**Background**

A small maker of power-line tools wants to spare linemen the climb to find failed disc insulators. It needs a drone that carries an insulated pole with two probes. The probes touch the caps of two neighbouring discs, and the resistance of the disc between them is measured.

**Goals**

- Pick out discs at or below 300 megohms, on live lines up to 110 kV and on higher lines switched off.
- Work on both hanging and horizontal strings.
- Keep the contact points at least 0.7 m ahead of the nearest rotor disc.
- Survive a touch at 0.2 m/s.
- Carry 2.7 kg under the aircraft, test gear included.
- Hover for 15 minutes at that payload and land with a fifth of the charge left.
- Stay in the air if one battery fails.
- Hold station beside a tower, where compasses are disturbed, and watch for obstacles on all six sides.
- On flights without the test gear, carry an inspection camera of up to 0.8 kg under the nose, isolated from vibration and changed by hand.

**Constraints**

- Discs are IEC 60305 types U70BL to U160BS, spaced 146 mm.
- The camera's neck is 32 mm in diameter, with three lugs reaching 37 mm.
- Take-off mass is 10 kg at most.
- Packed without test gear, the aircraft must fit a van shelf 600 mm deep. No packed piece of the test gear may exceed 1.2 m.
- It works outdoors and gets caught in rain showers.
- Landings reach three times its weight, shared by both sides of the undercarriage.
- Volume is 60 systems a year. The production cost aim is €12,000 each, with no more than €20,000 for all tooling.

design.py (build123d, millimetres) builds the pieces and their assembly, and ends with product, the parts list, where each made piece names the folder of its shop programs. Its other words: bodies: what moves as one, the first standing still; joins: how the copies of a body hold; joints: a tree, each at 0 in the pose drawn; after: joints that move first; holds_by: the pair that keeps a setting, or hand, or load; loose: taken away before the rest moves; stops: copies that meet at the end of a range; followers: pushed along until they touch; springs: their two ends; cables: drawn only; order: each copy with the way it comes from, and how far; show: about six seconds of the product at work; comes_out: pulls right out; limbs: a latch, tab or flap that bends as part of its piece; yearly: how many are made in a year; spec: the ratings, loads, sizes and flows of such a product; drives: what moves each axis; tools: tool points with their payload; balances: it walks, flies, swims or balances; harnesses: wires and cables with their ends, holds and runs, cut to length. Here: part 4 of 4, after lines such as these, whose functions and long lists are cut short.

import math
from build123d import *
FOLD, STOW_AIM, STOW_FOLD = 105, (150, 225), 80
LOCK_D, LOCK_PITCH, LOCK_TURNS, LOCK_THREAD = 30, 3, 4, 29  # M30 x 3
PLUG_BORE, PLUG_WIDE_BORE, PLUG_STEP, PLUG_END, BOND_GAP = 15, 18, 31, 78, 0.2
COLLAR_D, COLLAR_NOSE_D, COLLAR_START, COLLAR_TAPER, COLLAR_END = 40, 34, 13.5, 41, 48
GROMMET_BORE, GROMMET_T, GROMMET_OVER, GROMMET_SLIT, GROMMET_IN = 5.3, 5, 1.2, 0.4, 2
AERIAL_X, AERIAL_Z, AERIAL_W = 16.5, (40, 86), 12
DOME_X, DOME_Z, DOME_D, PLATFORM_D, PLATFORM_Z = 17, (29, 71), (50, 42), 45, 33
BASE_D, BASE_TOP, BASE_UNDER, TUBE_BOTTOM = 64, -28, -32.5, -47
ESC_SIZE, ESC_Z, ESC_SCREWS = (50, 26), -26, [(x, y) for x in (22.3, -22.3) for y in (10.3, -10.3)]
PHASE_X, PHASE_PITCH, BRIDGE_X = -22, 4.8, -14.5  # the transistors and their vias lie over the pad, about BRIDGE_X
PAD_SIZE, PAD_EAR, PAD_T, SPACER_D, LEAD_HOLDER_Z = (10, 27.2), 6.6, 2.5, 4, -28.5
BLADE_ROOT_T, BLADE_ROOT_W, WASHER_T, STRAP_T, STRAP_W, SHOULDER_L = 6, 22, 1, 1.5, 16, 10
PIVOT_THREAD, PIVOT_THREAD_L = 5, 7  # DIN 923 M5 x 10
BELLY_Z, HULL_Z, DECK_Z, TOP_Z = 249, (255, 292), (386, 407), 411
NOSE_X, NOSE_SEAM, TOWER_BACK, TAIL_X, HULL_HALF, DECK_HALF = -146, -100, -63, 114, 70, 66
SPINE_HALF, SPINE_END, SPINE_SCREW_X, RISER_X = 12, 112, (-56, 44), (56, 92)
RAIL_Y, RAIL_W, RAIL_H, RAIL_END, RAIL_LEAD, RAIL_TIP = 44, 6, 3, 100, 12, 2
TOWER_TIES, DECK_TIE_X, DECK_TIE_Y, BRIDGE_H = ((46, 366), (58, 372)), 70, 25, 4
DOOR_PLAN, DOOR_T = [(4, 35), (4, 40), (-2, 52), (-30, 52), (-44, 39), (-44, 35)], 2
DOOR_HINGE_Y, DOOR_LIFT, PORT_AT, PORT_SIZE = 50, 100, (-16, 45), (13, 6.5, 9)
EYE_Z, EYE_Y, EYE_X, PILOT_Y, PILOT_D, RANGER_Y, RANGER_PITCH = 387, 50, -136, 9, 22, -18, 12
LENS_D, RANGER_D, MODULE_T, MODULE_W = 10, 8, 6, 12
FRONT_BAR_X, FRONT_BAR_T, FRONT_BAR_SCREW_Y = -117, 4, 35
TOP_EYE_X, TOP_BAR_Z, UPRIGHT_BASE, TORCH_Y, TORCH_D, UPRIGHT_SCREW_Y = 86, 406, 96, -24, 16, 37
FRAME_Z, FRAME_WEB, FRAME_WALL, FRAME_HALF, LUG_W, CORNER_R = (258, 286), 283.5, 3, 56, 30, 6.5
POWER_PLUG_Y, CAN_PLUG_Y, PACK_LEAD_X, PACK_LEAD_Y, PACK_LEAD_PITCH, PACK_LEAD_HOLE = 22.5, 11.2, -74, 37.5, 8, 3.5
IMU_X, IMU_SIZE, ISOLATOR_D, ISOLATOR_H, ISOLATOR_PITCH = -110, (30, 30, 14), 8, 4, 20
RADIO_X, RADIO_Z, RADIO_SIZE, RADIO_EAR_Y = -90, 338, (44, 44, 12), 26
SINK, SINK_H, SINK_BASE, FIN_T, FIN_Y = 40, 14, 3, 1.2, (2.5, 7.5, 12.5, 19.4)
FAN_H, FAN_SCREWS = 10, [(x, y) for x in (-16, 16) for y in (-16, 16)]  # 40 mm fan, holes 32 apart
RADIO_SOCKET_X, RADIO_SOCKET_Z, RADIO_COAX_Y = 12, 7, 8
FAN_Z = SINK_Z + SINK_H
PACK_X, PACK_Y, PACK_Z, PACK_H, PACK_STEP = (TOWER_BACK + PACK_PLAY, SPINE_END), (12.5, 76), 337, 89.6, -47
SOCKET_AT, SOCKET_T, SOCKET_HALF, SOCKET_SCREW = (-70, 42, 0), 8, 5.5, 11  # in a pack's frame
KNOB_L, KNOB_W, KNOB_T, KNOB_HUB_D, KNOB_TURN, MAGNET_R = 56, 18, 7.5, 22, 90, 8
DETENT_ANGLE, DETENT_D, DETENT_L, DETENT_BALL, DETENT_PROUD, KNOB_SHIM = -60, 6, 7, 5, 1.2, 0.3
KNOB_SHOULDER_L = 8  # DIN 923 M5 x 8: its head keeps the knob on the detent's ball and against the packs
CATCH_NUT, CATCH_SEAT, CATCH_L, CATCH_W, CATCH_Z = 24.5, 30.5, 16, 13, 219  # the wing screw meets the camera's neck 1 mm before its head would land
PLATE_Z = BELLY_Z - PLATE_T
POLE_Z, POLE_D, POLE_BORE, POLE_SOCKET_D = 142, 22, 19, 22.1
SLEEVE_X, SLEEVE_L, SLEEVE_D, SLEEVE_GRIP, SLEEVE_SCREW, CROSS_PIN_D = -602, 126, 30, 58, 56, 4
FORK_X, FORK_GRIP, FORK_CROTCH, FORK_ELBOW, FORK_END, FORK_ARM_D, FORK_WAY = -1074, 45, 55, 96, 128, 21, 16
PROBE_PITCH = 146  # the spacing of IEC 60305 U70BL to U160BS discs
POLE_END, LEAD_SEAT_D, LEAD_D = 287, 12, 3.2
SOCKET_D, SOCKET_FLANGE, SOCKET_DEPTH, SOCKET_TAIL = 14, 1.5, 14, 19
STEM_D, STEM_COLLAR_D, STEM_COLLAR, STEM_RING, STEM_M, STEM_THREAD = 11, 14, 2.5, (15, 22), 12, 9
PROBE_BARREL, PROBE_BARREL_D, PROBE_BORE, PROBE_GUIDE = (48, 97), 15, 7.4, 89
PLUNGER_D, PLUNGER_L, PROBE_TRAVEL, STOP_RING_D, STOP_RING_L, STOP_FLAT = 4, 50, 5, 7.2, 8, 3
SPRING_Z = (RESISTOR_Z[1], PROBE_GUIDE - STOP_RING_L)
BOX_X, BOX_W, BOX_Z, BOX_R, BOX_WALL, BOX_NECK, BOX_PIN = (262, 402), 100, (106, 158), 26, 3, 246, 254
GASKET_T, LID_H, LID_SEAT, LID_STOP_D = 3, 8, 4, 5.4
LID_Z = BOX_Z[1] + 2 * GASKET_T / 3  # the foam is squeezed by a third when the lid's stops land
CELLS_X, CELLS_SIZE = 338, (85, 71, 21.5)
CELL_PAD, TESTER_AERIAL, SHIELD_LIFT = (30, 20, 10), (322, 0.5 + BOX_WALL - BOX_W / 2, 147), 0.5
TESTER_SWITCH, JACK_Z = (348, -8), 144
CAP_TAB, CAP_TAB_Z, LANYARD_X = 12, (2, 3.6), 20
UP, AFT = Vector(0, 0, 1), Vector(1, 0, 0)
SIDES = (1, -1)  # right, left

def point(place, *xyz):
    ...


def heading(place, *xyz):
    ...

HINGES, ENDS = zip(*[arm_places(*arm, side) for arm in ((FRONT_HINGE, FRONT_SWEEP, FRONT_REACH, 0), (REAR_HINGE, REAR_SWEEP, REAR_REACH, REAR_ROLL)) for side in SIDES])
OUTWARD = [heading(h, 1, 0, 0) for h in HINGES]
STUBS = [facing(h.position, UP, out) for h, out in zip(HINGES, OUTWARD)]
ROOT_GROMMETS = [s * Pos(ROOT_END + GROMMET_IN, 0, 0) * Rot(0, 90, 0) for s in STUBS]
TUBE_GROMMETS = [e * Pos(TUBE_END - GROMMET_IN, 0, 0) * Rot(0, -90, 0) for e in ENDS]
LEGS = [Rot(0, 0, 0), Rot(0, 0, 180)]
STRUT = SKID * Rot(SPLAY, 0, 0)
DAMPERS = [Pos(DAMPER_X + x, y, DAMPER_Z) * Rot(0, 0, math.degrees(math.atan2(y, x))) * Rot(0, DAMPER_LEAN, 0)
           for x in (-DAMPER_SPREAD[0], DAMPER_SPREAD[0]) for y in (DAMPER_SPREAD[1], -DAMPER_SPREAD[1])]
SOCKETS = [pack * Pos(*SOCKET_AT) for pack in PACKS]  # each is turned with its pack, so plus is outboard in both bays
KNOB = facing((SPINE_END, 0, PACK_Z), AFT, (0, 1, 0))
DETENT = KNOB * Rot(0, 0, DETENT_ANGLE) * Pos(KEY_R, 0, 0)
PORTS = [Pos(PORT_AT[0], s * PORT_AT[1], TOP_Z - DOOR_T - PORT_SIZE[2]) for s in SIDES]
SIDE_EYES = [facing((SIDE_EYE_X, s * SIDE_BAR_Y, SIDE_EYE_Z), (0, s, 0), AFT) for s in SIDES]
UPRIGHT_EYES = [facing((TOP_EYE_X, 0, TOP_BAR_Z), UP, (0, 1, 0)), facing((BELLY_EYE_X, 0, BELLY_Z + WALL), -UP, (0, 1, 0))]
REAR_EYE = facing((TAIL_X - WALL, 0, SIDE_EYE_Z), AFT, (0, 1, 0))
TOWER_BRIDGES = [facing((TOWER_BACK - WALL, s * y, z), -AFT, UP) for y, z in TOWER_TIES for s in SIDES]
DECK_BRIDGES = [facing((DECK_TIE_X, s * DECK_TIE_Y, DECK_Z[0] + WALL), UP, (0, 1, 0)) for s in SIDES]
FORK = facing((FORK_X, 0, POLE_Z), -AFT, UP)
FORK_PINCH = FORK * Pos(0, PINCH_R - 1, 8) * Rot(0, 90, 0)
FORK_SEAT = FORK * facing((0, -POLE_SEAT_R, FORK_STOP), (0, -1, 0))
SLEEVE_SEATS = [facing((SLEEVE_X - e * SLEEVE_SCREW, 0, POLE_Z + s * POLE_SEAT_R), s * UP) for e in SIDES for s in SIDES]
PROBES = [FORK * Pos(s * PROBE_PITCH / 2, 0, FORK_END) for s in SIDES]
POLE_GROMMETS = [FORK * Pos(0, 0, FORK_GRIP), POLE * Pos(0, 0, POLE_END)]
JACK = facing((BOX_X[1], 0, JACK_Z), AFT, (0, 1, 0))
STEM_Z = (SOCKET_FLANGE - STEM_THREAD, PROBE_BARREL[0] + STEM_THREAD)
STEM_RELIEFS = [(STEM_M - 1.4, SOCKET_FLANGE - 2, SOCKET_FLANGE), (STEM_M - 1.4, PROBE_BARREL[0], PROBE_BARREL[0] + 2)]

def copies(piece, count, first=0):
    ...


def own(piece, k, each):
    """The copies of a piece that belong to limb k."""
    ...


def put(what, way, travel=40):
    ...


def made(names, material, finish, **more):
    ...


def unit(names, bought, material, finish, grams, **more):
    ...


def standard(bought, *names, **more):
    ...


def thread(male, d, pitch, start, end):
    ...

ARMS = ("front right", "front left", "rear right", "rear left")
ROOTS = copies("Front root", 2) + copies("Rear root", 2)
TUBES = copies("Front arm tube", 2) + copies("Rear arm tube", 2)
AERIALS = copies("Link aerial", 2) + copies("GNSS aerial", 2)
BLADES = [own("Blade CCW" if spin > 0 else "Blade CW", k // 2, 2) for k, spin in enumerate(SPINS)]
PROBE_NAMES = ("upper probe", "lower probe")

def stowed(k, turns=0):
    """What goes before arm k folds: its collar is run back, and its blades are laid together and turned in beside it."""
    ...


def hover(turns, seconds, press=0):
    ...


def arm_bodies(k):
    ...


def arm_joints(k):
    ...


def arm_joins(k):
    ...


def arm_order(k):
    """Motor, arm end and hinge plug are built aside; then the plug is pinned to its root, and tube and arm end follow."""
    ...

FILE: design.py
def propeller_order(k):
    name, n, down = ARMS[k], k + 1, heading(ENDS[k], 0, 0, -1)
    washers = own("Blade washer", k, 4)
    stack = (washers[::2], BLADES[k], washers[1::2], f"Propeller strap-{n}", own("Blade spring washer", k, 2), own("Blade screw", k, 2))
    return [{"group": f"{name} propeller", "steps": [{"put": [f"Propeller hub-{n}"]}, *[put(what, down) for what in stack]]},
            put(f"@{name} propeller", down), put(own("Hub screw", k, 2), down)]


def leg_order(k):
    n, leg = k + 1, LEGS[k]
    aft, out, down = heading(leg, 1, 0, 0), heading(leg, 0, 1, 0), heading(leg * STRUT, 0, 0, -1)
    return [put(f"Leg socket-{n}", out), put(own("Leg screw", k, 4), out, 50), put(f"Leg nut-{n}", -aft, 20),
            {"group": f"leg {n}", "steps": [{"put": [f"Skid tee-{n}"]}, put(f"Skid-{n}", aft, 200), put(f"Leg strut-{n}", -down), put(f"Leg pin-{n}", heading(leg * STRUT, 0, 1, 0)),
                                            put(f"Skid cap-{2 * n - 1}", aft), put(f"Skid cap-{2 * n}", -aft)]},
            put(f"@leg {n}", down, 60), put(f"Leg thumb screw-{n}", aft, 30)]


def probe_order(n):
    return [{"group": f"plunger {n}", "steps": [{"put": [f"Plunger-{n}"]}, put(f"Stop ring-{n}", AFT)]},
            {"group": f"tip {n}", "steps": [{"put": [f"Probe head-{n}"]}, put(own("Probe whisker", n - 1, 2), -AFT)]},
            {"group": f"probe {n}", "steps": [{"put": [f"Probe barrel-{n}"]}, put(f"@plunger {n}", AFT, 80), put(f"Key pin-{n}", (0, 1, 0)), put(f"@tip {n}", -AFT), put(f"Head screw-{n}", UP),
                                              put(f"Probe spring-{n}", AFT), put(f"Probe stem-{n}", AFT), put(f"Probe resistor-{n}", AFT, 90)]}]


BODY_ORDER = [
    {"put": ["Centre frame-1"]}, put("Power board-1", -UP), put(copies("Power board screw", 4), -UP), put(copies("Isolator", 4), UP), put("Inertial module-1", UP),
    put("Body shell-1", UP, 60), put(copies("Spine screw", 2), -UP),
    *[put(root, out, 70) for root, out in zip(ROOTS, OUTWARD)], put(copies("Root screw", 8), -UP), put(copies("Stub screw", 8), UP),
    put(copies("Battery socket", 2), AFT), put(copies("Socket screw", 4), AFT), put(copies("Battery buffer", 2), AFT),
    put(["Lock insert-1", "Lock sensor-1"], AFT), put(["Detent case-1", "Detent ball-1"], AFT),
    put("Radio-1", UP, 80), put(copies("Radio screw", 2), UP, 80), put("Heat sink-1", UP, 70),
    *[{"put": [f"Side vision module-{k + 1}"], "path": [[0, -12 * s, 0], [0, 0, 30]]} for k, s in enumerate(SIDES)],
    {"put": ["Rear vision module-1"], "path": [[-4, 0, 0], [0, 0, 30]]},
    put("Upright vision module-1", UP), put(copies("Module screw", 2), UP), put("Flight board-1", UP), put(copies("Flight board screw", 4), UP)]
COVER_ORDER = [
    put("Air duct-1", UP, 170), put("Fan-1", UP, 50), put(copies("Fan screw", 4), UP, 70),
    {"group": "nose", "steps": [{"put": ["Nose cover-1"]}, put("Pilot camera-1", AFT, 50), put("Front vision module-1", AFT, 50), put(copies("Front module screw", 2), AFT)]},
    put("@nose", -AFT, 60), put(copies("Nose screw", 4), -AFT),
    {"group": "belly", "steps": [{"put": ["Belly cover-1"]}, put("Belly vision module-1", UP), put(copies("Module screw", 2, 2), UP), put("Beacon lens-2", -UP)]},
    put("@belly", -UP), put(copies("Belly screw", 4), -UP),
    {"group": "top", "steps": [{"put": ["Top cover-1"]}, put(copies("Port socket", 2), UP), put(copies("Accessory insert", 4) + copies("Port door", 2) + ["Beacon lens-1"], UP),
                               put(["Power button-1", "Cover gasket-1", "Ramp membrane-1", *copies("Scoop membrane", 2)], -UP)]},
    put("@top", UP), put(copies("Top screw", 8), UP)]
FITTING_ORDER = [
    {"group": "knob", "steps": [{"put": ["Lock knob-1"]}, put("Lock magnet-1", -AFT)]}, put("@knob", AFT), put("Lock washer-1", AFT), put("Lock screw-1", AFT),
    put("Nose bracket-1", -AFT - UP), put(copies("Bracket screw", 2), -AFT), put(copies("Bracket screw", 2, 2), -UP),
    *[put(f"Damper-{k + 1}", heading(place, 0, 0, -1), 25) for k, place in enumerate(DAMPERS)], put("Gimbal plate-1", -UP),
    {"put": ["Camera nut-1"], "path": [[12, 0, 0], [0, 0, -40]]}, put("Camera thumb screw-1", -AFT)]
POLE_ORDER = [
    *probe_order(1), *probe_order(2),
    {"group": "tester board", "steps": [{"put": ["Tester board-1"]}, put("Shield can-1", UP)]},
    {"group": "lid", "steps": [{"put": ["Box lid-1"]}, put("Tester switch-1", UP), put("Switch nut-1", -UP)]},
    {"group": "front section", "steps": [
        {"put": ["Fork-1"]}, put("Pole insert-5", heading(FORK_SEAT, 0, 0, 1)), put("Pole grommet-1", AFT, 60), put("Front pole-1", AFT, 60), put(copies("Probe socket", 2), -AFT),
        put("Fork stop-1", heading(FORK_SEAT, 0, 0, 1)), put("Fork nut-1", heading(FORK_PINCH, 0, 0, -1)), put("Fork screw-1", heading(FORK_PINCH, 0, 0, 1)),
        put("@probe 1", -AFT), put("@probe 2", -AFT)]},
    {"group": "sleeve", "steps": [{"put": ["Pole sleeve-1"]}, *[put(f"Pole insert-{k + 1}", heading(place, 0, 0, 1)) for k, place in enumerate(SLEEVE_SEATS)]]},
    {"group": "pole", "steps": [
        {"put": ["Tester box-1"]}, put("Rear pole-1", -AFT, 60), put("Cross pin-1", UP), put("Pole grommet-2", AFT, 15),
        put("Clamp liner-2", -AFT, 670), put("Clamp liner-1", -AFT, 570), put("@sleeve", -AFT, 70),
        put("Charging socket-1", AFT), {"put": ["Socket nut-1"], "path": [[-15, 0, 0], [0, 0, 40]]}, put("Socket cap-1", AFT),
        put("Tester cells-1", UP, 60), put("Cell pad-1", UP), put("@tester board", UP), put(copies("Tester screw", 4), UP), put("Tester aerial-1", UP),
        put("Box gasket-1", UP), put("@lid", UP), put(copies("Lid screw", 4), UP), put("@front section", -AFT, 70),
        *[put(f"Sleeve screw-{k + 1}", heading(place, 0, 0, 1)) for k, place in enumerate(SLEEVE_SEATS)]]},
    {"group": "belly bracket", "steps": [{"put": ["Belly plate-1"]}, put(copies("Hanger", 2), -UP), put(copies("Hanger screw", 4), UP)]},
    put("@belly bracket", -UP), put(copies("Mount screw", 4), -UP), put("@pole", -UP), put(copies("Clamp cap", 2), -UP), put(copies("Pole thumb screw", 4), -UP)]


# ---------------------------------------------------------------- wiring
LINK_NETS = [*["+12V"] * 3, "CANH", "CANL", "BEACON", "SENSE1", "SENSE2", *["GND"] * 3]
VISION_NETS, RADIO_NETS = ["+5V", "EYE_H", "EYE_L", "GND"], ["+12V", "RADIO_TX", "RADIO_RX", "GND"]
PACK_NETS = [["BUTTON", f"PACK{n}", "GND"] for n in (1, 2)]
IMU_NETS, FAN_NETS, LOCK_NETS = ["+3V3", "SCK", "MISO", "MOSI", "CS", "GND"], ["+12V", "GND"], ["LOCK", "GND"]
PORT_NETS = [["VBUS", "USB_N", "USB_P", "GND"], ["+5V", "PORT_TX", "PORT_RX", "GND"]]  # for service and logs; for an accessory
COLOURS = {"GND": "black", "VBAT": "red", "+12V": "red", "+5V": "red", "+3V3": "red", "CELLS": "red", "CHARGE": "red", "BAT1": "red", "BAT2": "red"}
SIGNAL_COLOURS = ("orange", "yellow", "blue", "green", "white", "violet", "grey", "brown")
ACROSS = Vector(0, 1, 0)
DECK_WAY_Z = 397
AERIAL_LOOP = [(10, -7, 3), (23, 0, 6), (13, 8, 9), (8, 0, 13), (16, -4, 21)]  # slack to solder with the post held off
POLE_WAY_Y = 5.5  # the probe lead passes beside the cross pin
PROBE_CABLE, PROBE_PLUG, PROBE_WIRE = {"kind": "coax 5 kV, HTC-50-1-1", "d": LEAD_D}, "SHV 5 kV (BNC size)", "AWG22 silicone 10 kV"
PROBE_PLUG_AT = (SLEEVE_X, 0, POLE_Z - 2)  # the plugs of the two leads meet at the middle of the sleeve
PROBE_CORES = [["HV", "1", "1", "white", 0.01], ["RETURN", "2", "2", "black", 0.01]]  # core and braid
# free lengths of an arm's harness: power plug, CAN plug, aerial plug, arm, the controller's two plugs, aerial
ARM_CUTS = [(52, 66, 132, 395, 25, 38, 95), (45, 57, 40, 365, 25, 38, 88)]


def port(board, number, **more):
    return {"board": board, "ref": f"J{number}", **more}


def end(copy, by, at, out, row, **more):
    return {"on": copy, "by": by, "at": list(at), "out": list(out), "row": list(row), **more}


def wires(nets, a, b, size, amps):
    """Pin to like pin; the signals carry next to nothing."""
    supplies = [COLOURS.get(net.split("_J")[0]) for net in nets]
    return [[net, f"{a}.{k + 1}", f"{b}.{k + 1}", f"{size} {supplies[k] or SIGNAL_COLOURS[k]}", amps if supplies[k] or len(nets) < 4 else 0.01] for k, net in enumerate(nets)]


def lead(name, after, a, b, nets, amps, *way, size="AWG28 silicone", **more):
    """A harness without branches."""
    return {"name": name, "after": after, "ends": {"a": a, "b": b}, "runs": [["a", *way, "b"]], "wires": wires(nets, "a", "b", size, amps), **more}


def tie(bridge, radius):
    return {"tie": {"tie": "Body shell-1", "at": point(bridge, 0, 0, BRIDGE_H + radius), "along": heading(bridge, 1, 0, 0)}}


def arm_harnesses(k):
    """Supply, CAN and aerial run in one braid through hinge and tube, gripped by a grommet at each end; the phases go straight up to the controller."""
    name, s, hinge, tip, controller, cuts = ARMS[k], SIDES[k % 2], STUBS[k], ENDS[k], f"Speed controller-{k + 1}", ARM_CUTS[k // 2]
    up, across = heading(tip, 0, 0, 1), heading(tip, 0, 1, 0)
    if k < 2:
        foot, ties = point(tip, AERIAL_X, 0, AERIAL_Z[0]), {}
        receiver = end("Radio-1", "U.FL", (RADIO_X - RADIO_SIZE[0] / 2 - 1, s * RADIO_COAX_Y, RADIO_Z + RADIO_SOCKET_Z), -AFT, ACROSS, exit=-UP)
        riser = [[-112, s * RADIO_COAX_Y, 324], [-86, s * RADIO_COAX_Y, 308], [-79, s * RADIO_COAX_Y, 284], [-93, s * 12, 270]]
    else:
        foot, receiver = point(tip, DOME_X, 0, PLATFORM_Z), port("Flight board-1", k + 10, out=UP, exit=s * ACROSS)
        ties = tie(DECK_BRIDGES[k - 2], 0.7)
        riser = [[62, s * 39, DECK_WAY_Z], "tie", 162, [73, s * 6, 378], [72, s * 6, 290], [77, s * 11, 270]]
    arm = {"name": f"{name} arm", "after": TUBES[k],
           "ends": {"bus": port("Power board-1", k + 3, keyed="by a label"), "can": port("Power board-1", k + 7, keyed="by a label"), "receiver": receiver,
                    "supply": port(controller, 1, out=up, exit=-OUTWARD[k], after=f"@{name} pod"), "signal": port(controller, 3, out=up, after=f"@{name} pod"),
                    "aerial": end(AERIALS[k], "lead", foot, -up, across)},
           "holds": {**ties, "root": {"by": f"Root grommet-{k + 1}", "at": point(ROOT_GROMMETS[k], 0, 0, GROMMET_T / 2), "along": OUTWARD[k]},
                     "tube": {"by": f"Tube grommet-{k + 1}", "at": point(TUBE_GROMMETS[k], 0, 0, GROMMET_T / 2), "along": OUTWARD[k]}},
           "runs": [["bus", cuts[0], "root"], {"via": ["can", cuts[1], "root"], "cover": "twisted"}, ["receiver", cuts[2], *riser, "root"],
                    {"via": ["root", cuts[3], hinge.position, point(hinge, PLUG_END, 0, 0), "tube"], "cover": "braid"},
                    ["tube", cuts[4], "supply"], ["tube", cuts[5], "signal"], ["tube", cuts[6], *[point(tip, *p) for p in AERIAL_LOOP], "aerial"]],
           "wires": [[f"ARM{k + 1}>VBAT", "bus.2", "supply.2", "AWG16 silicone red", 14], ["GND", "bus.1", "supply.1", "AWG16 silicone black", 14], *wires(["CANH", "CANL"], "can", "signal", "AWG28 silicone", 0.05)],
           "cables": [{"kind": "coax", "d": 1.13, "from": "receiver", "to": "aerial"}]}
    windings = end(f"Stator-{k + 1}", "lead", point(tip, PHASE_X, 0, LEAD_HOLDER_Z), up, across, pitch=PHASE_PITCH)
    return [arm, lead(f"{name} phases", controller, windings, port(controller, 2, out=-up), "UVW", 10, ESC_Z - LEAD_HOLDER_Z, size="AWG18 silicone")]


def flight(number):
    return port("Flight board-1", number, keyed="by a label")


def fused(nets, number):
    """The nets at the flight board's socket, behind its fuse."""
    return [f"{net}_J{number}" if net in ("+12V", "+5V") else net for net in nets]


def vision_lead(name, after, module, at, out, row, number, *way):
    return lead(f"{name} vision", after, end(module, "lead", at, out, row), flight(number), fused(VISION_NETS, number), 0.4, *way)


def radio_socket(side):
    return end("Radio-1", "JST GH 4", (RADIO_X - RADIO_SOCKET_X, side * (RADIO_SIZE[1] / 2 + 1), RADIO_Z + RADIO_SOCKET_Z), side * ACROSS, AFT, keyed="by a label")


# VBAT, 52.8 V, 25 A in the hover and 68 A for seconds: the two batteries, each by its lead, a 50 A fuse and an ideal diode, so that either flies the aircraft and neither charges the other;
# by a 20 A fuse and the arm harness to each speed controller, and by the phases to its motor
# On one battery the flight controller holds the total draw below 50 A, to spare its fuse
# The power button works the batteries' own output switches through their signal leads
# +12V, 3 A: the power board's converter; lower beacon, and by the board link the flight board, radio and fan
# +5V, 3 A, and +3V3, 0.8 A: the flight board's converters; six vision modules and upper beacon; inertial module, lock sensor and RTK aerials. The radio feeds the pilot camera
# Every lead that takes 12 V or 5 V from the flight board has a resettable fuse of its own, which in the warm deck holds no more than its plug's 1 A
# CELLS, 7.4 V, 2 A: the tester's own pack, through its fuse and the switch in the lid; it has no wire to the aircraft
# HV, 4 kV, 27 uA at the most: the tester's module, by the coax's core and the upper probe's resistor to the disc, and back by the lower probe's resistor and the braid.
# On a live string the two resistors take the disc's own voltage, so lead and board see under 100 V of it; for lines to 110 kV live, and higher ones switched off
DECK_DONE = "Flight board screw-4"
HARNESSES = [
    *[harness for k in range(4) for harness in arm_harnesses(k)],
    *[lead(f"battery {k + 1}", "Power board-1", end(f"Battery socket-{k + 1}", "solder", point(place, -SOCKET_T, 0, 0), -AFT, heading(place, 0, -1, 0), pitch=PACK_LEAD_PITCH),
           port("Power board-1", k + 1, out=UP), [f"BAT{k + 1}", "GND"], 40, 100, [-94, SIDES[k] * 52, 336], [-91, SIDES[k] * 54, 320], size="AWG10 silicone") for k, place in enumerate(SOCKETS)],
    *[lead(f"battery {k + 1} signal", DECK_DONE, end(f"Battery socket-{k + 1}", "lead", point(SOCKETS[k], -6, 9, 0), s * ACROSS, s * UP), flight(14 + k), PACK_NETS[k], 0.01,
           45, [-75, s * 59, 350], "tie", 85, [-68, s * 50, 391], [-32, s * 43, 395], holds=tie(TOWER_BRIDGES[2 + k], 1.1)) for k, s in enumerate(SIDES)],
    lead("board link", DECK_DONE, port("Power board-1", 11), flight(1), LINK_NETS, 0.9, 75, [-70, 3, 280], "frame", 115, [-106, 44, 308], [-102, 52, 338], [-76, 47, 358], "tie",
         70, [-72, 42, 385], [-58, 23, DECK_WAY_Z], size="AWG26 silicone", holds={**tie(TOWER_BRIDGES[0], 2.2), "frame": {"by": "tape", "on": "Centre frame-1", "at": [-91, 24, FRAME_Z[1] + 2.3], "along": ACROSS - AFT}}),
    lead("inertial module", DECK_DONE, end("Inertial module-1", "lead", (IMU_X, -IMU_SIZE[1] / 2, FRAME_Z[1] + ISOLATOR_H + IMU_SIZE[2] / 2), -ACROSS, AFT), flight(5), IMU_NETS, 0.1,
         115, [-106, -46, 312], [-102, -52, 338], [-76, -47, 358], "tie", 70, [-72, -43, 385], [-58, -26, DECK_WAY_Z], holds=tie(TOWER_BRIDGES[1], 2)),
    lead("radio", "Fan screw-4", radio_socket(-1), flight(4), fused(RADIO_NETS, 4), 0.8, 110, [-96, -34, 362], [-71, -32, 390], [-57, -16, 400], size="AWG26 silicone"),
    lead("fan", "Fan screw-4", end("Fan-1", "lead", (RADIO_X, -SINK / 2, FAN_Z + FAN_H / 2), -ACROSS, AFT), flight(3), fused(FAN_NETS, 3), 0.1, 84, [RADIO_X, -28, 378], [-65, -27, 391], [-58, -9, 391]),
    *[lead(f"port {k + 1}", DECK_DONE, end(f"Port socket-{k + 1}", "lead", point(place, PORT_SIZE[0] / 2, 0, 2), AFT, ACROSS), flight(16 + k), fused(PORT_NETS[k], 16 + k), 0.5, 55) for k, place in enumerate(PORTS)],
    lead("pilot camera", DECK_DONE, end("Pilot camera-1", "lead", (-128, PILOT_Y, EYE_Z - 12), -UP, AFT), radio_socket(1), ["+5V", "VIDEO_P", "VIDEO_N", "GND"], 0.2, 95, [-128, 26, 342], [-110, 42, 345]),
    vision_lead("front", "@nose", "Front vision module-1", (FRONT_BAR_X + FRONT_BAR_T, 29, EYE_Z), AFT, UP, 2, 86, [-68, 28, 391], [-57, 13, 391]),
    *[vision_lead(name, DECK_DONE, f"Side vision module-{k + 1}", point(SIDE_EYES[k], 32, 0, -MODULE_T), heading(SIDE_EYES[k], 0, 0, -1), AFT, 6 + k, 40) for k, name in enumerate(("right", "left"))],
    vision_lead("upward", DECK_DONE, "Upright vision module-1", (TOP_EYE_X - MODULE_W / 2, 12, TOP_BAR_Z - MODULE_T / 2), -AFT, ACROSS, 8, 24),
    vision_lead("downward", "@belly", "Belly vision module-1", point(UPRIGHT_EYES[1], 0, 0, -MODULE_T), UP, ACROSS, 9, 170, [88, 0, 274], [64, 0, 300], [68, 1, 380]),
    vision_lead("rear", DECK_DONE, "Rear vision module-1", point(REAR_EYE, -12, 0, -MODULE_T), -AFT, ACROSS, 11, 50),
    lead("lock sensor", DECK_DONE, end("Lock sensor-1", "lead", point(KNOB, MAGNET_R, 0, -14.5), -AFT, UP), flight(10), LOCK_NETS, 0.01, 73, [84, 0, 375]),
    lead("cells", "Tester screw-4", end("Tester cells-1", "lead", (CELLS_X + CELLS_SIZE[0] / 2, -29, BOX_Z[0] + BOX_WALL + CELLS_SIZE[2] / 2), AFT, ACROSS), port("Tester board-1", 1, keyed="by a label"),
         ["CELLS", "THERMISTOR", "GND"], 1.5, 40, size="AWG24 silicone"),
    lead("charging", "Tester screw-4", end("Charging socket-1", "solder", point(JACK, 0, 0, -13), -AFT, ACROSS, pitch=4), port("Tester board-1", 3, keyed="by a label"), ["CHARGE", "GND"], 1.5, 42, size="AWG24 silicone"),
    lead("tester switch", "Box gasket-1", end("Tester switch-1", "solder", (*TESTER_SWITCH, LID_Z + LID_H - 14), -UP, ACROSS, pitch=4), port("Tester board-1", 2, keyed="by a label"), ["FUSED", "ON"], 0.3, 62, [350, -20, 146], [340, -36, 152], size="AWG24 silicone"),
    {"name": "tester aerial", "after": "Tester aerial-1", "runs": [["a", 40, "b"]], "cables": [{"kind": "coax", "d": 1.13, "from": "a", "to": "b"}],
     "ends": {"a": end("Tester aerial-1", "lead", Vector(TESTER_AERIAL) + (40, 0.5, 0), ACROSS, AFT), "b": port("Tester board-1", 5, out=UP, exit=-ACROSS)}},
    {"name": "pole lead", "after": "Cross pin-1",
     "ends": {"board": port("Tester board-1", 4, after="Tester screw-4"), "strip": {"on": "Tester box-1", "by": "strip", "at": [POLE_END + GROMMET_T + 5, 0, POLE_Z], "along": AFT},
              "plug": end("Rear pole-1", PROBE_PLUG, PROBE_PLUG_AT, AFT, ACROSS, mates="fork lead.plug")},
     "holds": {"neck": {"by": "Pole grommet-2", "at": point(POLE_GROMMETS[1], 0, 0, GROMMET_T / 2), "along": -AFT}},
     "runs": [["board", 30, "strip", 7.5, "neck", 900, [BOX_PIN, POLE_WAY_Y, POLE_Z], "plug"]],
     "wires": wires(["HV", "RETURN"], "board", "strip", PROBE_WIRE, 0.01),
     "cables": [{**PROBE_CABLE, "from": "strip", "to": "plug", "cores": PROBE_CORES}]},
    # its wires are soldered to the probe sockets before these are bonded into the fork
    {"name": "fork lead", "after": "Front pole-1",
     "ends": {"plug": end("Front pole-1", PROBE_PLUG, PROBE_PLUG_AT, -AFT, ACROSS, mates="pole lead.plug"),
              "strip": {"on": "Fork-1", "by": "strip", "at": point(FORK, 0, 0, FORK_CROTCH), "along": -AFT},
              **{name: end(f"Probe socket-{k + 1}", "solder", point(PROBES[k], 0, 0, -SOCKET_TAIL), AFT, ACROSS) for k, name in enumerate(("upper", "lower"))}},
     "holds": {"crotch": {"by": "Pole grommet-1", "at": point(POLE_GROMMETS[0], 0, 0, GROMMET_T / 2), "along": -AFT}},
     "runs": [["plug", 520, "crotch", 7.5, "strip"],
              *[["strip", 120, point(FORK, s * PROBE_PITCH / 4, 0, (FORK_CROTCH + FORK_ELBOW) / 2), name] for s, name in zip(SIDES, ("upper", "lower"))]],
     "wires": [["HV", "strip.1", "upper.1", f"{PROBE_WIRE} orange", 0.01], ["RETURN", "strip.2", "lower.1", f"{PROBE_WIRE} yellow", 0.01]],
     "cables": [{**PROBE_CABLE, "from": "plug", "to": "strip", "cores": PROBE_CORES}]},
]

# ---------------------------------------------------------------- materials and finishes
GREY, DARK, BLACK, PALE, SLATE = "#3d3e40 plastic", "#242528 plastic", "#1c1c1e paint", "#8f9296 plastic", "#55585e plastic"
CARBON, YELLOW = "#2b2b2d plastic", "#d4a80c paint"
LAMINATE, TUBING = "G10 laminate", "filament-wound GRP"
AL, HARD_AL, POM, BRASS, STEEL = "aluminium 6061-T6", "aluminium 7075-T6", "acetal (POM)", "brass C360", "stainless steel 303"
HARD_STEEL, SPRING_STEEL, FILLED_PA = "stainless steel 420", "stainless spring steel 301", "PA6-GF30"
BLACK_STEEL = {"finish": "blackened steel"}

product = {
    "name": "Insulator-testing drone",
    "yearly": 60,
    "pieces": {
        **made("Centre frame", AL, "aluminium"),
        **made(("Body shell", "Nose cover", "Top cover", "Belly cover", "Leg socket"), "PA12", GREY),
        **made(("Lock knob", "Motor housing", "Aerial post", "GNSS post", "GNSS dome", "Skid tee", "Nose bracket", "Gimbal plate", "Air duct"), "PA12", DARK),
        **made(("Port door", "Power button", "Skid cap", "Clamp liner", "Root grommet", "Tube grommet", "Pole grommet", "Socket cap"), "rubber EPDM", "#303133 rubber"),
        **made(("Box gasket", "Cover gasket", "Cell pad"), "foam", "#303133 rubber"),
        **made(("Power board", "Flight board", "Speed controller", "Tester board"), "FR4", "green plastic"),
        **made(("Front arm tube", "Rear arm tube", "Leg strut", "Skid"), TUBING, CARBON),
        **made("Beacon lens", "resin", "clear"), **made("Arm lens", "resin", "clear"), **made("Heat sink", "aluminium 6063-T6", "aluminium"),
        **made("Front root", HARD_AL, "#3d3e40 anodised"), **made("Rear root", HARD_AL, "#3d3e40 anodised"),
        **made("Hinge plug", HARD_AL, "#3d3e40 anodised", threads=[thread(True, LOCK_D, LOCK_PITCH, AFT * LOCK_THREAD, AFT * COLLAR_END)]),
        # glass-filled, the collar grows with heat little more than the plug does
        **made("Lock collar", FILLED_PA, DARK, threads=[thread(False, LOCK_D, LOCK_PITCH, AFT * (LOCK_THREAD + 2), AFT * COLLAR_END)]),
        **made("Hinge pin", HARD_STEEL, "stainless steel"), **made("Hinge bush", "phosphor bronze", "bronze"),
        **made("Motor base", AL, "black anodised"), **made("Motor bell", AL, "black anodised"), **made("Motor shaft", STEEL, "stainless steel"),
        **made("Thermal pad", "silicone", "grey rubber"), **made("Propeller hub", HARD_AL, "black anodised"), **made("Propeller strap", HARD_AL, "black anodised"),
        **made("Blade CCW", FILLED_PA, "#45464a plastic"), **made("Blade CW", FILLED_PA, "#45464a plastic"),
        **made("Belly plate", LAMINATE, DARK), **made("Hanger", POM, DARK), **made("Clamp cap", POM, DARK),
        **made("Rear pole", TUBING, YELLOW), **made("Front pole", TUBING, YELLOW), **made("Pole sleeve", POM, "#6a6d73 plastic"), **made("Fork", "PA12", SLATE),
        **made("Probe socket", BRASS, "nickel", threads=[thread(False, STEM_M, 1, UP * SOCKET_FLANGE, UP * (STEM_Z[0] - 1.5))]),
        **made("Probe stem", POM, "#d8d9db plastic", threads=[thread(True, STEM_M, 1, UP * STEM_RELIEFS[0][1], UP * STEM_Z[0]), thread(True, STEM_M, 1, UP * STEM_RELIEFS[1][2], UP * STEM_Z[1])]),
        **made("Probe barrel", POM, PALE, threads=[thread(False, STEM_M, 1, UP * PROBE_BARREL[0], UP * (STEM_Z[1] + 1.5))]),
        **made("Probe spring", "stainless steel 304", "stainless steel"), **made("Stop ring", BRASS, "brass"), **made("Probe head", BRASS, "nickel"), **made("Probe whisker", SPRING_STEEL, "nickel"),
        **made("Tester box", "PA12", PALE), **made("Box lid", "PA12", PALE), **made("Shield can", "brass C260", "brass"),
        **unit("Battery", "TB60 flight battery, 12S lithium polymer 52.8 V 5935 mAh 274 Wh, with output switch, protection and thermistor", "PC", "#303236 plastic", 1350),
        **unit("Battery socket", "blade battery connector 60 V 60 A with solder cups, and three signal contacts with leads", "PA6", DARK, 9),
        **unit("Probe resistor", "high-voltage rod resistor 7.2 x 78 with end caps, 75 Mohm 30 kV 7 W", "ceramic", "#8a2f22 paint", 11),
        **unit(("Detent case", "Detent ball"), "press-in ball plunger GN 614, 6 x 7, 12 N", "stainless steel 304", "stainless steel", 0.5),
        **unit("Port socket", "sealed USB-C socket, IP67, with lead, 5 V 1 A", "PA6", DARK, 1.5),
        **unit("Scoop membrane", "self-adhesive acrylic-on-nylon vent membrane 46 x 10, IP67", "PA6", DARK, 0.1), **unit("Ramp membrane", "self-adhesive acrylic-on-nylon vent membrane 66 x 10, IP67", "PA6", DARK, 0.1),
        **unit("Stator", "6009 frameless outrunner motor, 24N28P, 110 rpm/V, 52.8 V 750 W", "steel", "copper", 95),
        **unit("Magnet ring", "6009 frameless outrunner motor, 24N28P, 110 rpm/V, 52.8 V 750 W", "steel", "steel", 34),
        **unit("Inertial module", "dual inertial measurement module, SPI, 3.3 V 0.3 W", "aluminium", "aluminium", 28),
        **unit("Isolator", "self-adhesive gel isolator pad 8 x 4", "rubber", "#3f74b5 rubber", 0.2),
        **unit("Radio", "2.4/5.8 GHz video and control radio module, 12 V 8 W", "aluminium", "aluminium", 42,
               threads=[thread(False, 3, 0.5, (x, y, RADIO_SIZE[2]), (x, y, RADIO_SIZE[2] - 8)) for x, y in FAN_SCREWS]),
        **unit("Fan", "fan 40 x 40 x 10, IP68, 12 V 1 W", "PBT-GF30", DARK, 14),
        **unit("Pilot camera", "pilot camera module 960p, 5 V 1 W", "ABS", BLACK, 20),
        **unit("Front vision module", "stereo camera and infrared range sensor module, 100 mm base, CAN, 5 V 1.5 W", "ABS", BLACK, 22),
        **unit("Side vision module", "stereo camera and infrared range sensor module, 122 mm base, CAN, 5 V 1.5 W", "ABS", BLACK, 20),
        **unit("Rear vision module", "stereo camera and infrared range sensor module, 40 mm base, CAN, 5 V 1.5 W", "ABS", BLACK, 9),
        **unit("Upright vision module", "stereo camera and infrared range sensor module with lamp, 96 mm base, CAN, 5 V 2 W", "ABS", BLACK, 18),
        **unit("Belly vision module", "stereo camera and infrared range sensor module with lamp, 72 mm base, CAN, 5 V 2 W", "ABS", BLACK, 18),
        **unit("Link aerial", "2.4/5.8 GHz dipole aerial with coax lead", "FR4", "green plastic", 2),
        **unit("Tester aerial", "433 MHz adhesive aerial with coax lead", "FR4", "green plastic", 2),
        **unit("GNSS aerial", "helical RTK aerial 34 x 30 with coax lead, 3.3 V", "ABS", PALE, 18),
        **unit("Lock sensor", "reed sensor 5 x 14 with leads, 30 V 0.1 A", "ABS", DARK, 1),
        **unit("Damper", "gimbal damping ball, 6 mm necks", "silicone", "black rubber", 2),
        **unit("Tester cells", "2S2P 21700 lithium pack 7.4 V 10000 mAh, with protection and thermistor", "PVC", "#2b5fb0 plastic", 290),
        **unit("Tester switch", "sealed latching push switch 12 mm, 30 V 2 A", "PA6", DARK, 6, threads=[thread(True, 12, 0.75, (0, 0, 0), (0, 0, -9))]),
        **unit("Switch nut", "panel nut M12 x 0.75", "brass", "nickel", 1, threads=[thread(False, 12, 0.75, (0, 0, 0), (0, 0, 2.5))]),
        **unit("Blade screw", "hexagon socket shoulder screw to DIN 923 M5 x 10, class 10.9, black zinc flake", "alloy steel 42CrMo4", "blackened steel", 5,
               threads=[thread(True, PIVOT_THREAD, 0.8, -UP * SHOULDER_L, -UP * (SHOULDER_L + PIVOT_THREAD_L))]),
        **unit("Lock screw", "shoulder screw DIN 923 M5 x 8", "stainless steel 304", "blackened steel", 5,
               threads=[thread(True, PIVOT_THREAD, 0.8, -UP * KNOB_SHOULDER_L, -UP * (KNOB_SHOULDER_L + PIVOT_THREAD_L))]),
        **unit("Leg thumb screw", "wing screw M4 x 20", "stainless steel 304", "blackened steel", 7, threads=[thread(True, 4, 0.7, (0, 0, 0), (0, 0, -20))]),
        **unit("Camera thumb screw", "wing screw M4 x 16", "stainless steel 304", "blackened steel", 6.5, threads=[thread(True, 4, 0.7, (0, 0, 0), (0, 0, -CATCH_L))]),
        **unit("Pole thumb screw", "knurled thumb screw DIN 653 M4 x 30", "stainless steel 304", "blackened steel", 8, threads=[thread(True, 4, 0.7, (0, 0, 0), (0, 0, -30))]),
        **standard("BEARING 688", "Bearing outer ring", "Bearing inner ring"),
        **standard("TAPPING 2.9x9.5", "Spine screw", "Radio screw", "Socket screw", "Bracket screw"), **standard("TAPPING 2.9x13", "Nose screw", "Lid screw"),
        **standard("TAPPING 2.2x9.5", "Top screw", "Front module screw", "Module screw", **BLACK_STEEL), **standard("TAPPING 2.2x6.5", "Flight board screw", "Tester screw"),
        # every screw that goes into metal, but for the thumb screws, gets a medium threadlocker; it isn't listed under the joins
        **standard("ISO7380 M3x8", "Power board screw", "Motor screw", "Hub screw", "Stub screw", **BLACK_STEEL), **standard("ISO7380 M3x16", "Belly screw"), **standard("ISO7380 M3x30", "Fan screw"),
        **standard("ISO7380 M3x6", "Root screw"), **standard("ISO7380 M4x20", "Fork screw"), **standard("ISO10642 M4x16", "Hanger screw"),
        **standard("ISO4762 M2x8", "Controller screw"), **standard("ISO4762 M3x12", "Clamp screw", **BLACK_STEEL), **standard("ISO4762 M3x20", "Mount screw"), **standard("ISO4762 M4x25", "Leg screw", **BLACK_STEEL),
        **standard("INSERT M3x5", "Clamp insert", "Accessory insert"), **standard("INSERT M5x8", "Lock insert"), **standard("ISO10511 M4", "Leg nut", "Fork nut", "Camera nut"),
        **unit("Hinge shim", "thrust washer 6.2 x 12 x 0.8", "phosphor bronze", "bronze", 0.6), **standard("ORING 28x1.5", "Lock ring"), **standard("FOOT 8x3", "Battery buffer"),
        **unit("Hinge spring", "disc spring washer DIN 2093 A12.5, 6.2 x 12.5 x 0.7, 1 high, 3000 N/mm", SPRING_STEEL, "stainless steel", 0.5),
        **unit("Lock washer", "shim washer DIN 988 7 x 13 x 0.3", "stainless steel 304", "stainless steel", 0.2), **unit("Thrust spacer", "spacer ring 8 x 10 x 1.5", "steel", "steel", 0.3),
        **standard("ISO7089 M3", "Clamp washer", **BLACK_STEEL), **unit("Blade washer", "nylon washer 7.2 x 16 x 1", "PA6", DARK, 0.1),
        **unit("Blade spring washer", "wave spring washer 7.3 x 11 x 0.2, 1.2 high, 60 N/mm", "stainless steel 304", "stainless steel", 0.1),
        **unit("Preload washer", "wave spring washer 8.2 x 10.5 x 0.15, 1 high, 20 N/mm", "stainless steel 304", "stainless steel", 0.1),
        **unit("Controller spacer", "spacer 2.2 x 4 x 2", "PA6", DARK, 0.02), **unit("Key pin", "spring pin ISO 8752 2 x 12", SPRING_STEEL, "stainless steel", 0.2),
        **standard("DIN6799 5", "Hinge clip"), **unit("Shaft clip", "circlip DIN 471 8 x 0.8", "spring steel", "blackened steel", 0.2, flexible=True),
        **standard("ISO2338 3x8", "Pod dowel"), **standard("ISO2338 4x28", "Leg pin"), **standard("ISO2338 4x30", "Cross pin"), **standard("ISO2338 4x50", "Plunger", finish="stainless steel"),
        **standard("INSERT M4x4", "Pole insert"), **standard("ISO7380 M4x6", "Sleeve screw", "Fork stop", finish="stainless steel"), **standard("ISO4026 M3x3", "Tube screw", "Head screw", **BLACK_STEEL),
        **standard("MAGNET 3x2", "Lock magnet"), **standard("JACK 5.5x2.1", "Charging socket"), **standard("ISO4035 M8x1", "Socket nut"),
    },
    "bodies": {
        "airframe": ["Centre frame-1"],
        **{name: members for k in range(4) for name, members in arm_bodies(k).items()},
        "knob": ["Lock knob-1", "Lock magnet-1"], "ball": ["Detent ball-1"], "right pack": ["Battery-1"], "left pack": ["Battery-2"], "cap": ["Socket cap-1"],
        "fork": ["Fork-1", "Pole grommet-1", "Fork screw-1", "Fork nut-1", "Pole insert-5", "Fork stop-1",
                 *[c for p in ("Probe socket", "Probe resistor", "Probe stem", "Probe barrel", "Key pin", "Probe spring") for c in copies(p, 2)]],
        **{f"{name} tip": [f"{p}-{k + 1}" for p in ("Plunger", "Stop ring", "Probe head", "Head screw")] + own("Probe whisker", k, 2) for k, name in enumerate(PROBE_NAMES)},
    },
    "joins": [
        *[join for k in range(4) for join in arm_joins(k)],
        *[[c, "Top cover-1", "glue"] for c in ("Beacon lens-1", "Power button-1", "Cover gasket-1", "Ramp membrane-1", *copies("Scoop membrane", 2), *copies("Port door", 2), *copies("Port socket", 2))],
        ["Beacon lens-2", "Belly cover-1", "glue"], ["Air duct-1", "Radio-1", "glue"], *[[c, "Body shell-1", "glue"] for c in ("Detent case-1", *copies("Battery buffer", 2))],
        # the inserts are knurled and set with heat
        *[[c, "Top cover-1", "press"] for c in copies("Accessory insert", 4)], ["Lock insert-1", "Body shell-1", "press"],
        *[[c, f"Motor housing-{k // 4 + 1}", "press"] for k, c in enumerate(copies("Clamp insert", 16))],
        *[[c, "Pole sleeve-1", "press"] for c in copies("Pole insert", 4)], ["Pole insert-5", "Fork-1", "press"],
        # modules, sensor and camera are bedded in silicone, which seals their windows and peels for a change
        *[[c, "Body shell-1", "glue"] for c in ("Side vision module-1", "Side vision module-2", "Rear vision module-1", "Lock sensor-1")], ["Pilot camera-1", "Nose cover-1", "glue"],
        *[[c, other, "glue"] for c in copies("Isolator", 4) for other in ("Centre frame-1", "Inertial module-1")], ["Lock magnet-1", "Lock knob-1", "glue"],
        *[join for n in (1, 2) for join in (
            [f"Leg socket-{n}", f"Leg strut-{n}", "clamp"], [f"Leg pin-{n}", f"Leg strut-{n}", "glue"], [f"Leg strut-{n}", f"Skid tee-{n}", "glue"], [f"Skid-{n}", f"Skid tee-{n}", "glue"],
            [f"Skid cap-{2 * n - 1}", f"Skid-{n}", "press"], [f"Skid cap-{2 * n}", f"Skid-{n}", "press"],
            [f"Clamp cap-{n}", f"Clamp liner-{n}", "clamp"], [f"Clamp liner-{n}", "Rear pole-1", "press"],
            [f"Probe socket-{n}", "Fork-1", "glue"], [f"Stop ring-{n}", f"Plunger-{n}", "press"], [f"Key pin-{n}", f"Probe barrel-{n}", "press"],
            *[[c, f"Probe head-{n}", "solder"] for c in own("Probe whisker", n - 1, 2)])],
        # the dampers are pulled through their eyelets by their tails, and button in
        *[[c, other, "snap"] for c in copies("Damper", 4) for other in ("Nose bracket-1", "Gimbal plate-1")],
        ["Cross pin-1", "Tester box-1", "glue"], ["Rear pole-1", "Tester box-1", "glue"], ["Cell pad-1", "Tester cells-1", "glue"], ["Shield can-1", "Tester board-1", "solder"],
        ["Tester aerial-1", "Tester box-1", "glue"], ["Pole grommet-1", "Fork-1", "press"], ["Pole grommet-2", "Tester box-1", "press"],
    ],

    "joints": [
        *[joint for k in range(4) for joint in arm_joints(k)],
        {"name": "battery lock", "type": "hinge", "on": "airframe", "moves": "knob", "at": KNOB.position, "axis": AFT, "range": [0, KNOB_TURN], "holds_by": ["Detent ball-1", "Lock knob-1"]},
        {"name": "lock detent", "type": "slide", "on": "airframe", "moves": "ball", "at": DETENT.position, "axis": -AFT, "range": [0, DETENT_PROUD + 0.4]},
        *[{"name": f"{side} battery", "type": "slide", "on": "airframe", "moves": f"{side} pack", "at": [0, s * RAIL_Y, PACK_Z], "axis": AFT, "range": [0, SPINE_END - TOWER_BACK],
           "after": {"battery lock": KNOB_TURN}, "comes_out": True} for side, s in zip(("right", "left"), SIDES)],
        {"name": "charging cap", "type": "slide", "on": "airframe", "moves": "cap", "at": JACK.position, "axis": AFT, "range": [0, 20], "loose": True, "holds_by": ["Socket cap-1", "Charging socket-1"]},
        # set by hand to the string's lie and pinched by its screw; its stop screw keeps it on the pole, and ends its turn level on either side
        {"name": "fork roll", "type": "hinge", "on": "airframe", "moves": "fork", "at": point(FORK, 0, 0, FORK_GRIP / 2), "axis": AFT, "holds_by": ["Fork-1", "Front pole-1"], "range": [-90, 90]},
        *[{"name": name, "type": "slide", "on": "fork", "moves": f"{name} tip", "at": point(p, 0, 0, PROBE_GUIDE), "axis": AFT, "range": [0, PROBE_TRAVEL]} for name, p in zip(PROBE_NAMES, PROBES)],
    ],
    "stops": [
        *[{"joint": f"{name} fold", "at": 0, "between": [ROOTS[k], f"Hinge plug-{k + 1}"]} for k, name in enumerate(ARMS)],
        *[{"joint": f"{name} lock", "at": 0, "between": [f"Lock collar-{k + 1}", ROOTS[k]]} for k, name in enumerate(ARMS)],
        *[{"joint": "battery lock", "at": at, "between": ["Lock knob-1", "Body shell-1"]} for at in (0, KNOB_TURN)],
        *[{"joint": "fork roll", "at": at, "between": ["Fork stop-1", "Front pole-1"]} for at in (-90, 90)],
        *[{"joint": name, "at": 0, "between": [f"Stop ring-{k + 1}", f"Probe barrel-{k + 1}"]} for k, name in enumerate(PROBE_NAMES)],
        *[{"joint": name, "at": PROBE_TRAVEL, "between": [f"Plunger-{k + 1}", f"Probe resistor-{k + 1}"]} for k, name in enumerate(PROBE_NAMES)],
    ],
    "followers": [{"joint": "lock detent", "between": ["Detent ball-1", "Lock knob-1"], "toward": -1}],
    "limbs": [{"name": f"{side} port door", "of": f"Port door-{k + 1}", "box": [[DOOR_PLAN[-1][0] - 1, 0, -1], [DOOR_PLAN[0][0] + 1, DOOR_HINGE_Y, DOOR_T + 1]],
               "at": [0, s * DOOR_HINGE_Y, TOP_Z], "axis": -s * AFT, "range": [0, DOOR_LIFT]} for k, (side, s) in enumerate(zip(("right", "left"), SIDES))],
    "cables": [{"d": 1, "finish": "black cord", "through": [["cap", point(JACK, CAP_TAB, 0, CAP_TAB_Z[1]), AFT], ["airframe", point(JACK, LANYARD_X, 0, 4), -AFT]]}],  # the cap's lanyard
    "springs": [{"copy": f"Probe spring-{k + 1}", "from": ["fork", point(PROBES[k], 0, 0, SPRING_Z[0])], "to": [f"{name} tip", point(PROBES[k], 0, 0, SPRING_Z[1])]} for k, name in enumerate(PROBE_NAMES)],
    # 110 rpm/V gives 0.087 N m/A: 0.87 N m at a steady 10 A, 1.5 N m at a peak of 17 A. A hover at 9 kg asks 0.71 N m; 45 N of thrust, 1.44 N m at 4,400 rpm
    "drives": [{"joint": f"{name} rotor", "by": [f"Stator-{k + 1}", f"Magnet ring-{k + 1}"], "rated": 0.87, "peak": 1.5, "speed": 4400 * 6} for k, name in enumerate(ARMS)],
    # the airframe's rated 2.7 kg, of which pole, tester and bracket already take 1.7
    "tools": [{"on": "Belly plate-1", "at": [0, 0, PLATE_Z], "payload_kg": 2.7}],
    "balances": True,  # in flight, by its rotors; on the ground it stands on its skids
    "harnesses": HARNESSES,
    "order": [
        *BODY_ORDER, *[step for k in range(4) for step in arm_order(k)], *COVER_ORDER, *[step for k in range(2) for step in leg_order(k)],
        put(copies("Battery", 2), AFT, 190), *FITTING_ORDER, *[step for k in range(4) for step in propeller_order(k)], *POLE_ORDER,
    ],
    "show": [
        {"move": {"fork roll": 90}, "seconds": 0.6}, {"move": {"fork roll": 0}, "seconds": 0.6},
        hover(3, 1.5), hover(5, 1, PROBE_TRAVEL), hover(7, 1),
        {"move": {joint: value for k in range(4) for joint, value in stowed(k, 8).items()}, "seconds": 1},
        *[{"move": {f"{name} fold": FOLD for name in pair}, "seconds": 0.9} for pair in (ARMS[2:], ARMS[:2])],
    ],
    # 6.3 kg of aircraft with its batteries, and an estimated 1.7 kg of pole, tester and bracket; each rotor pulls 45 N at the most
    "spec": {"grams": 8000, "size": [None, None, 430], "volts": 52.8,
             "loads": [{"on": f"Motor base-{k + 1}", "newtons": 45, "way": UP, "at": point(ENDS[k], 0, 0, BASE_TOP)} for k in (0, 2)]},
}
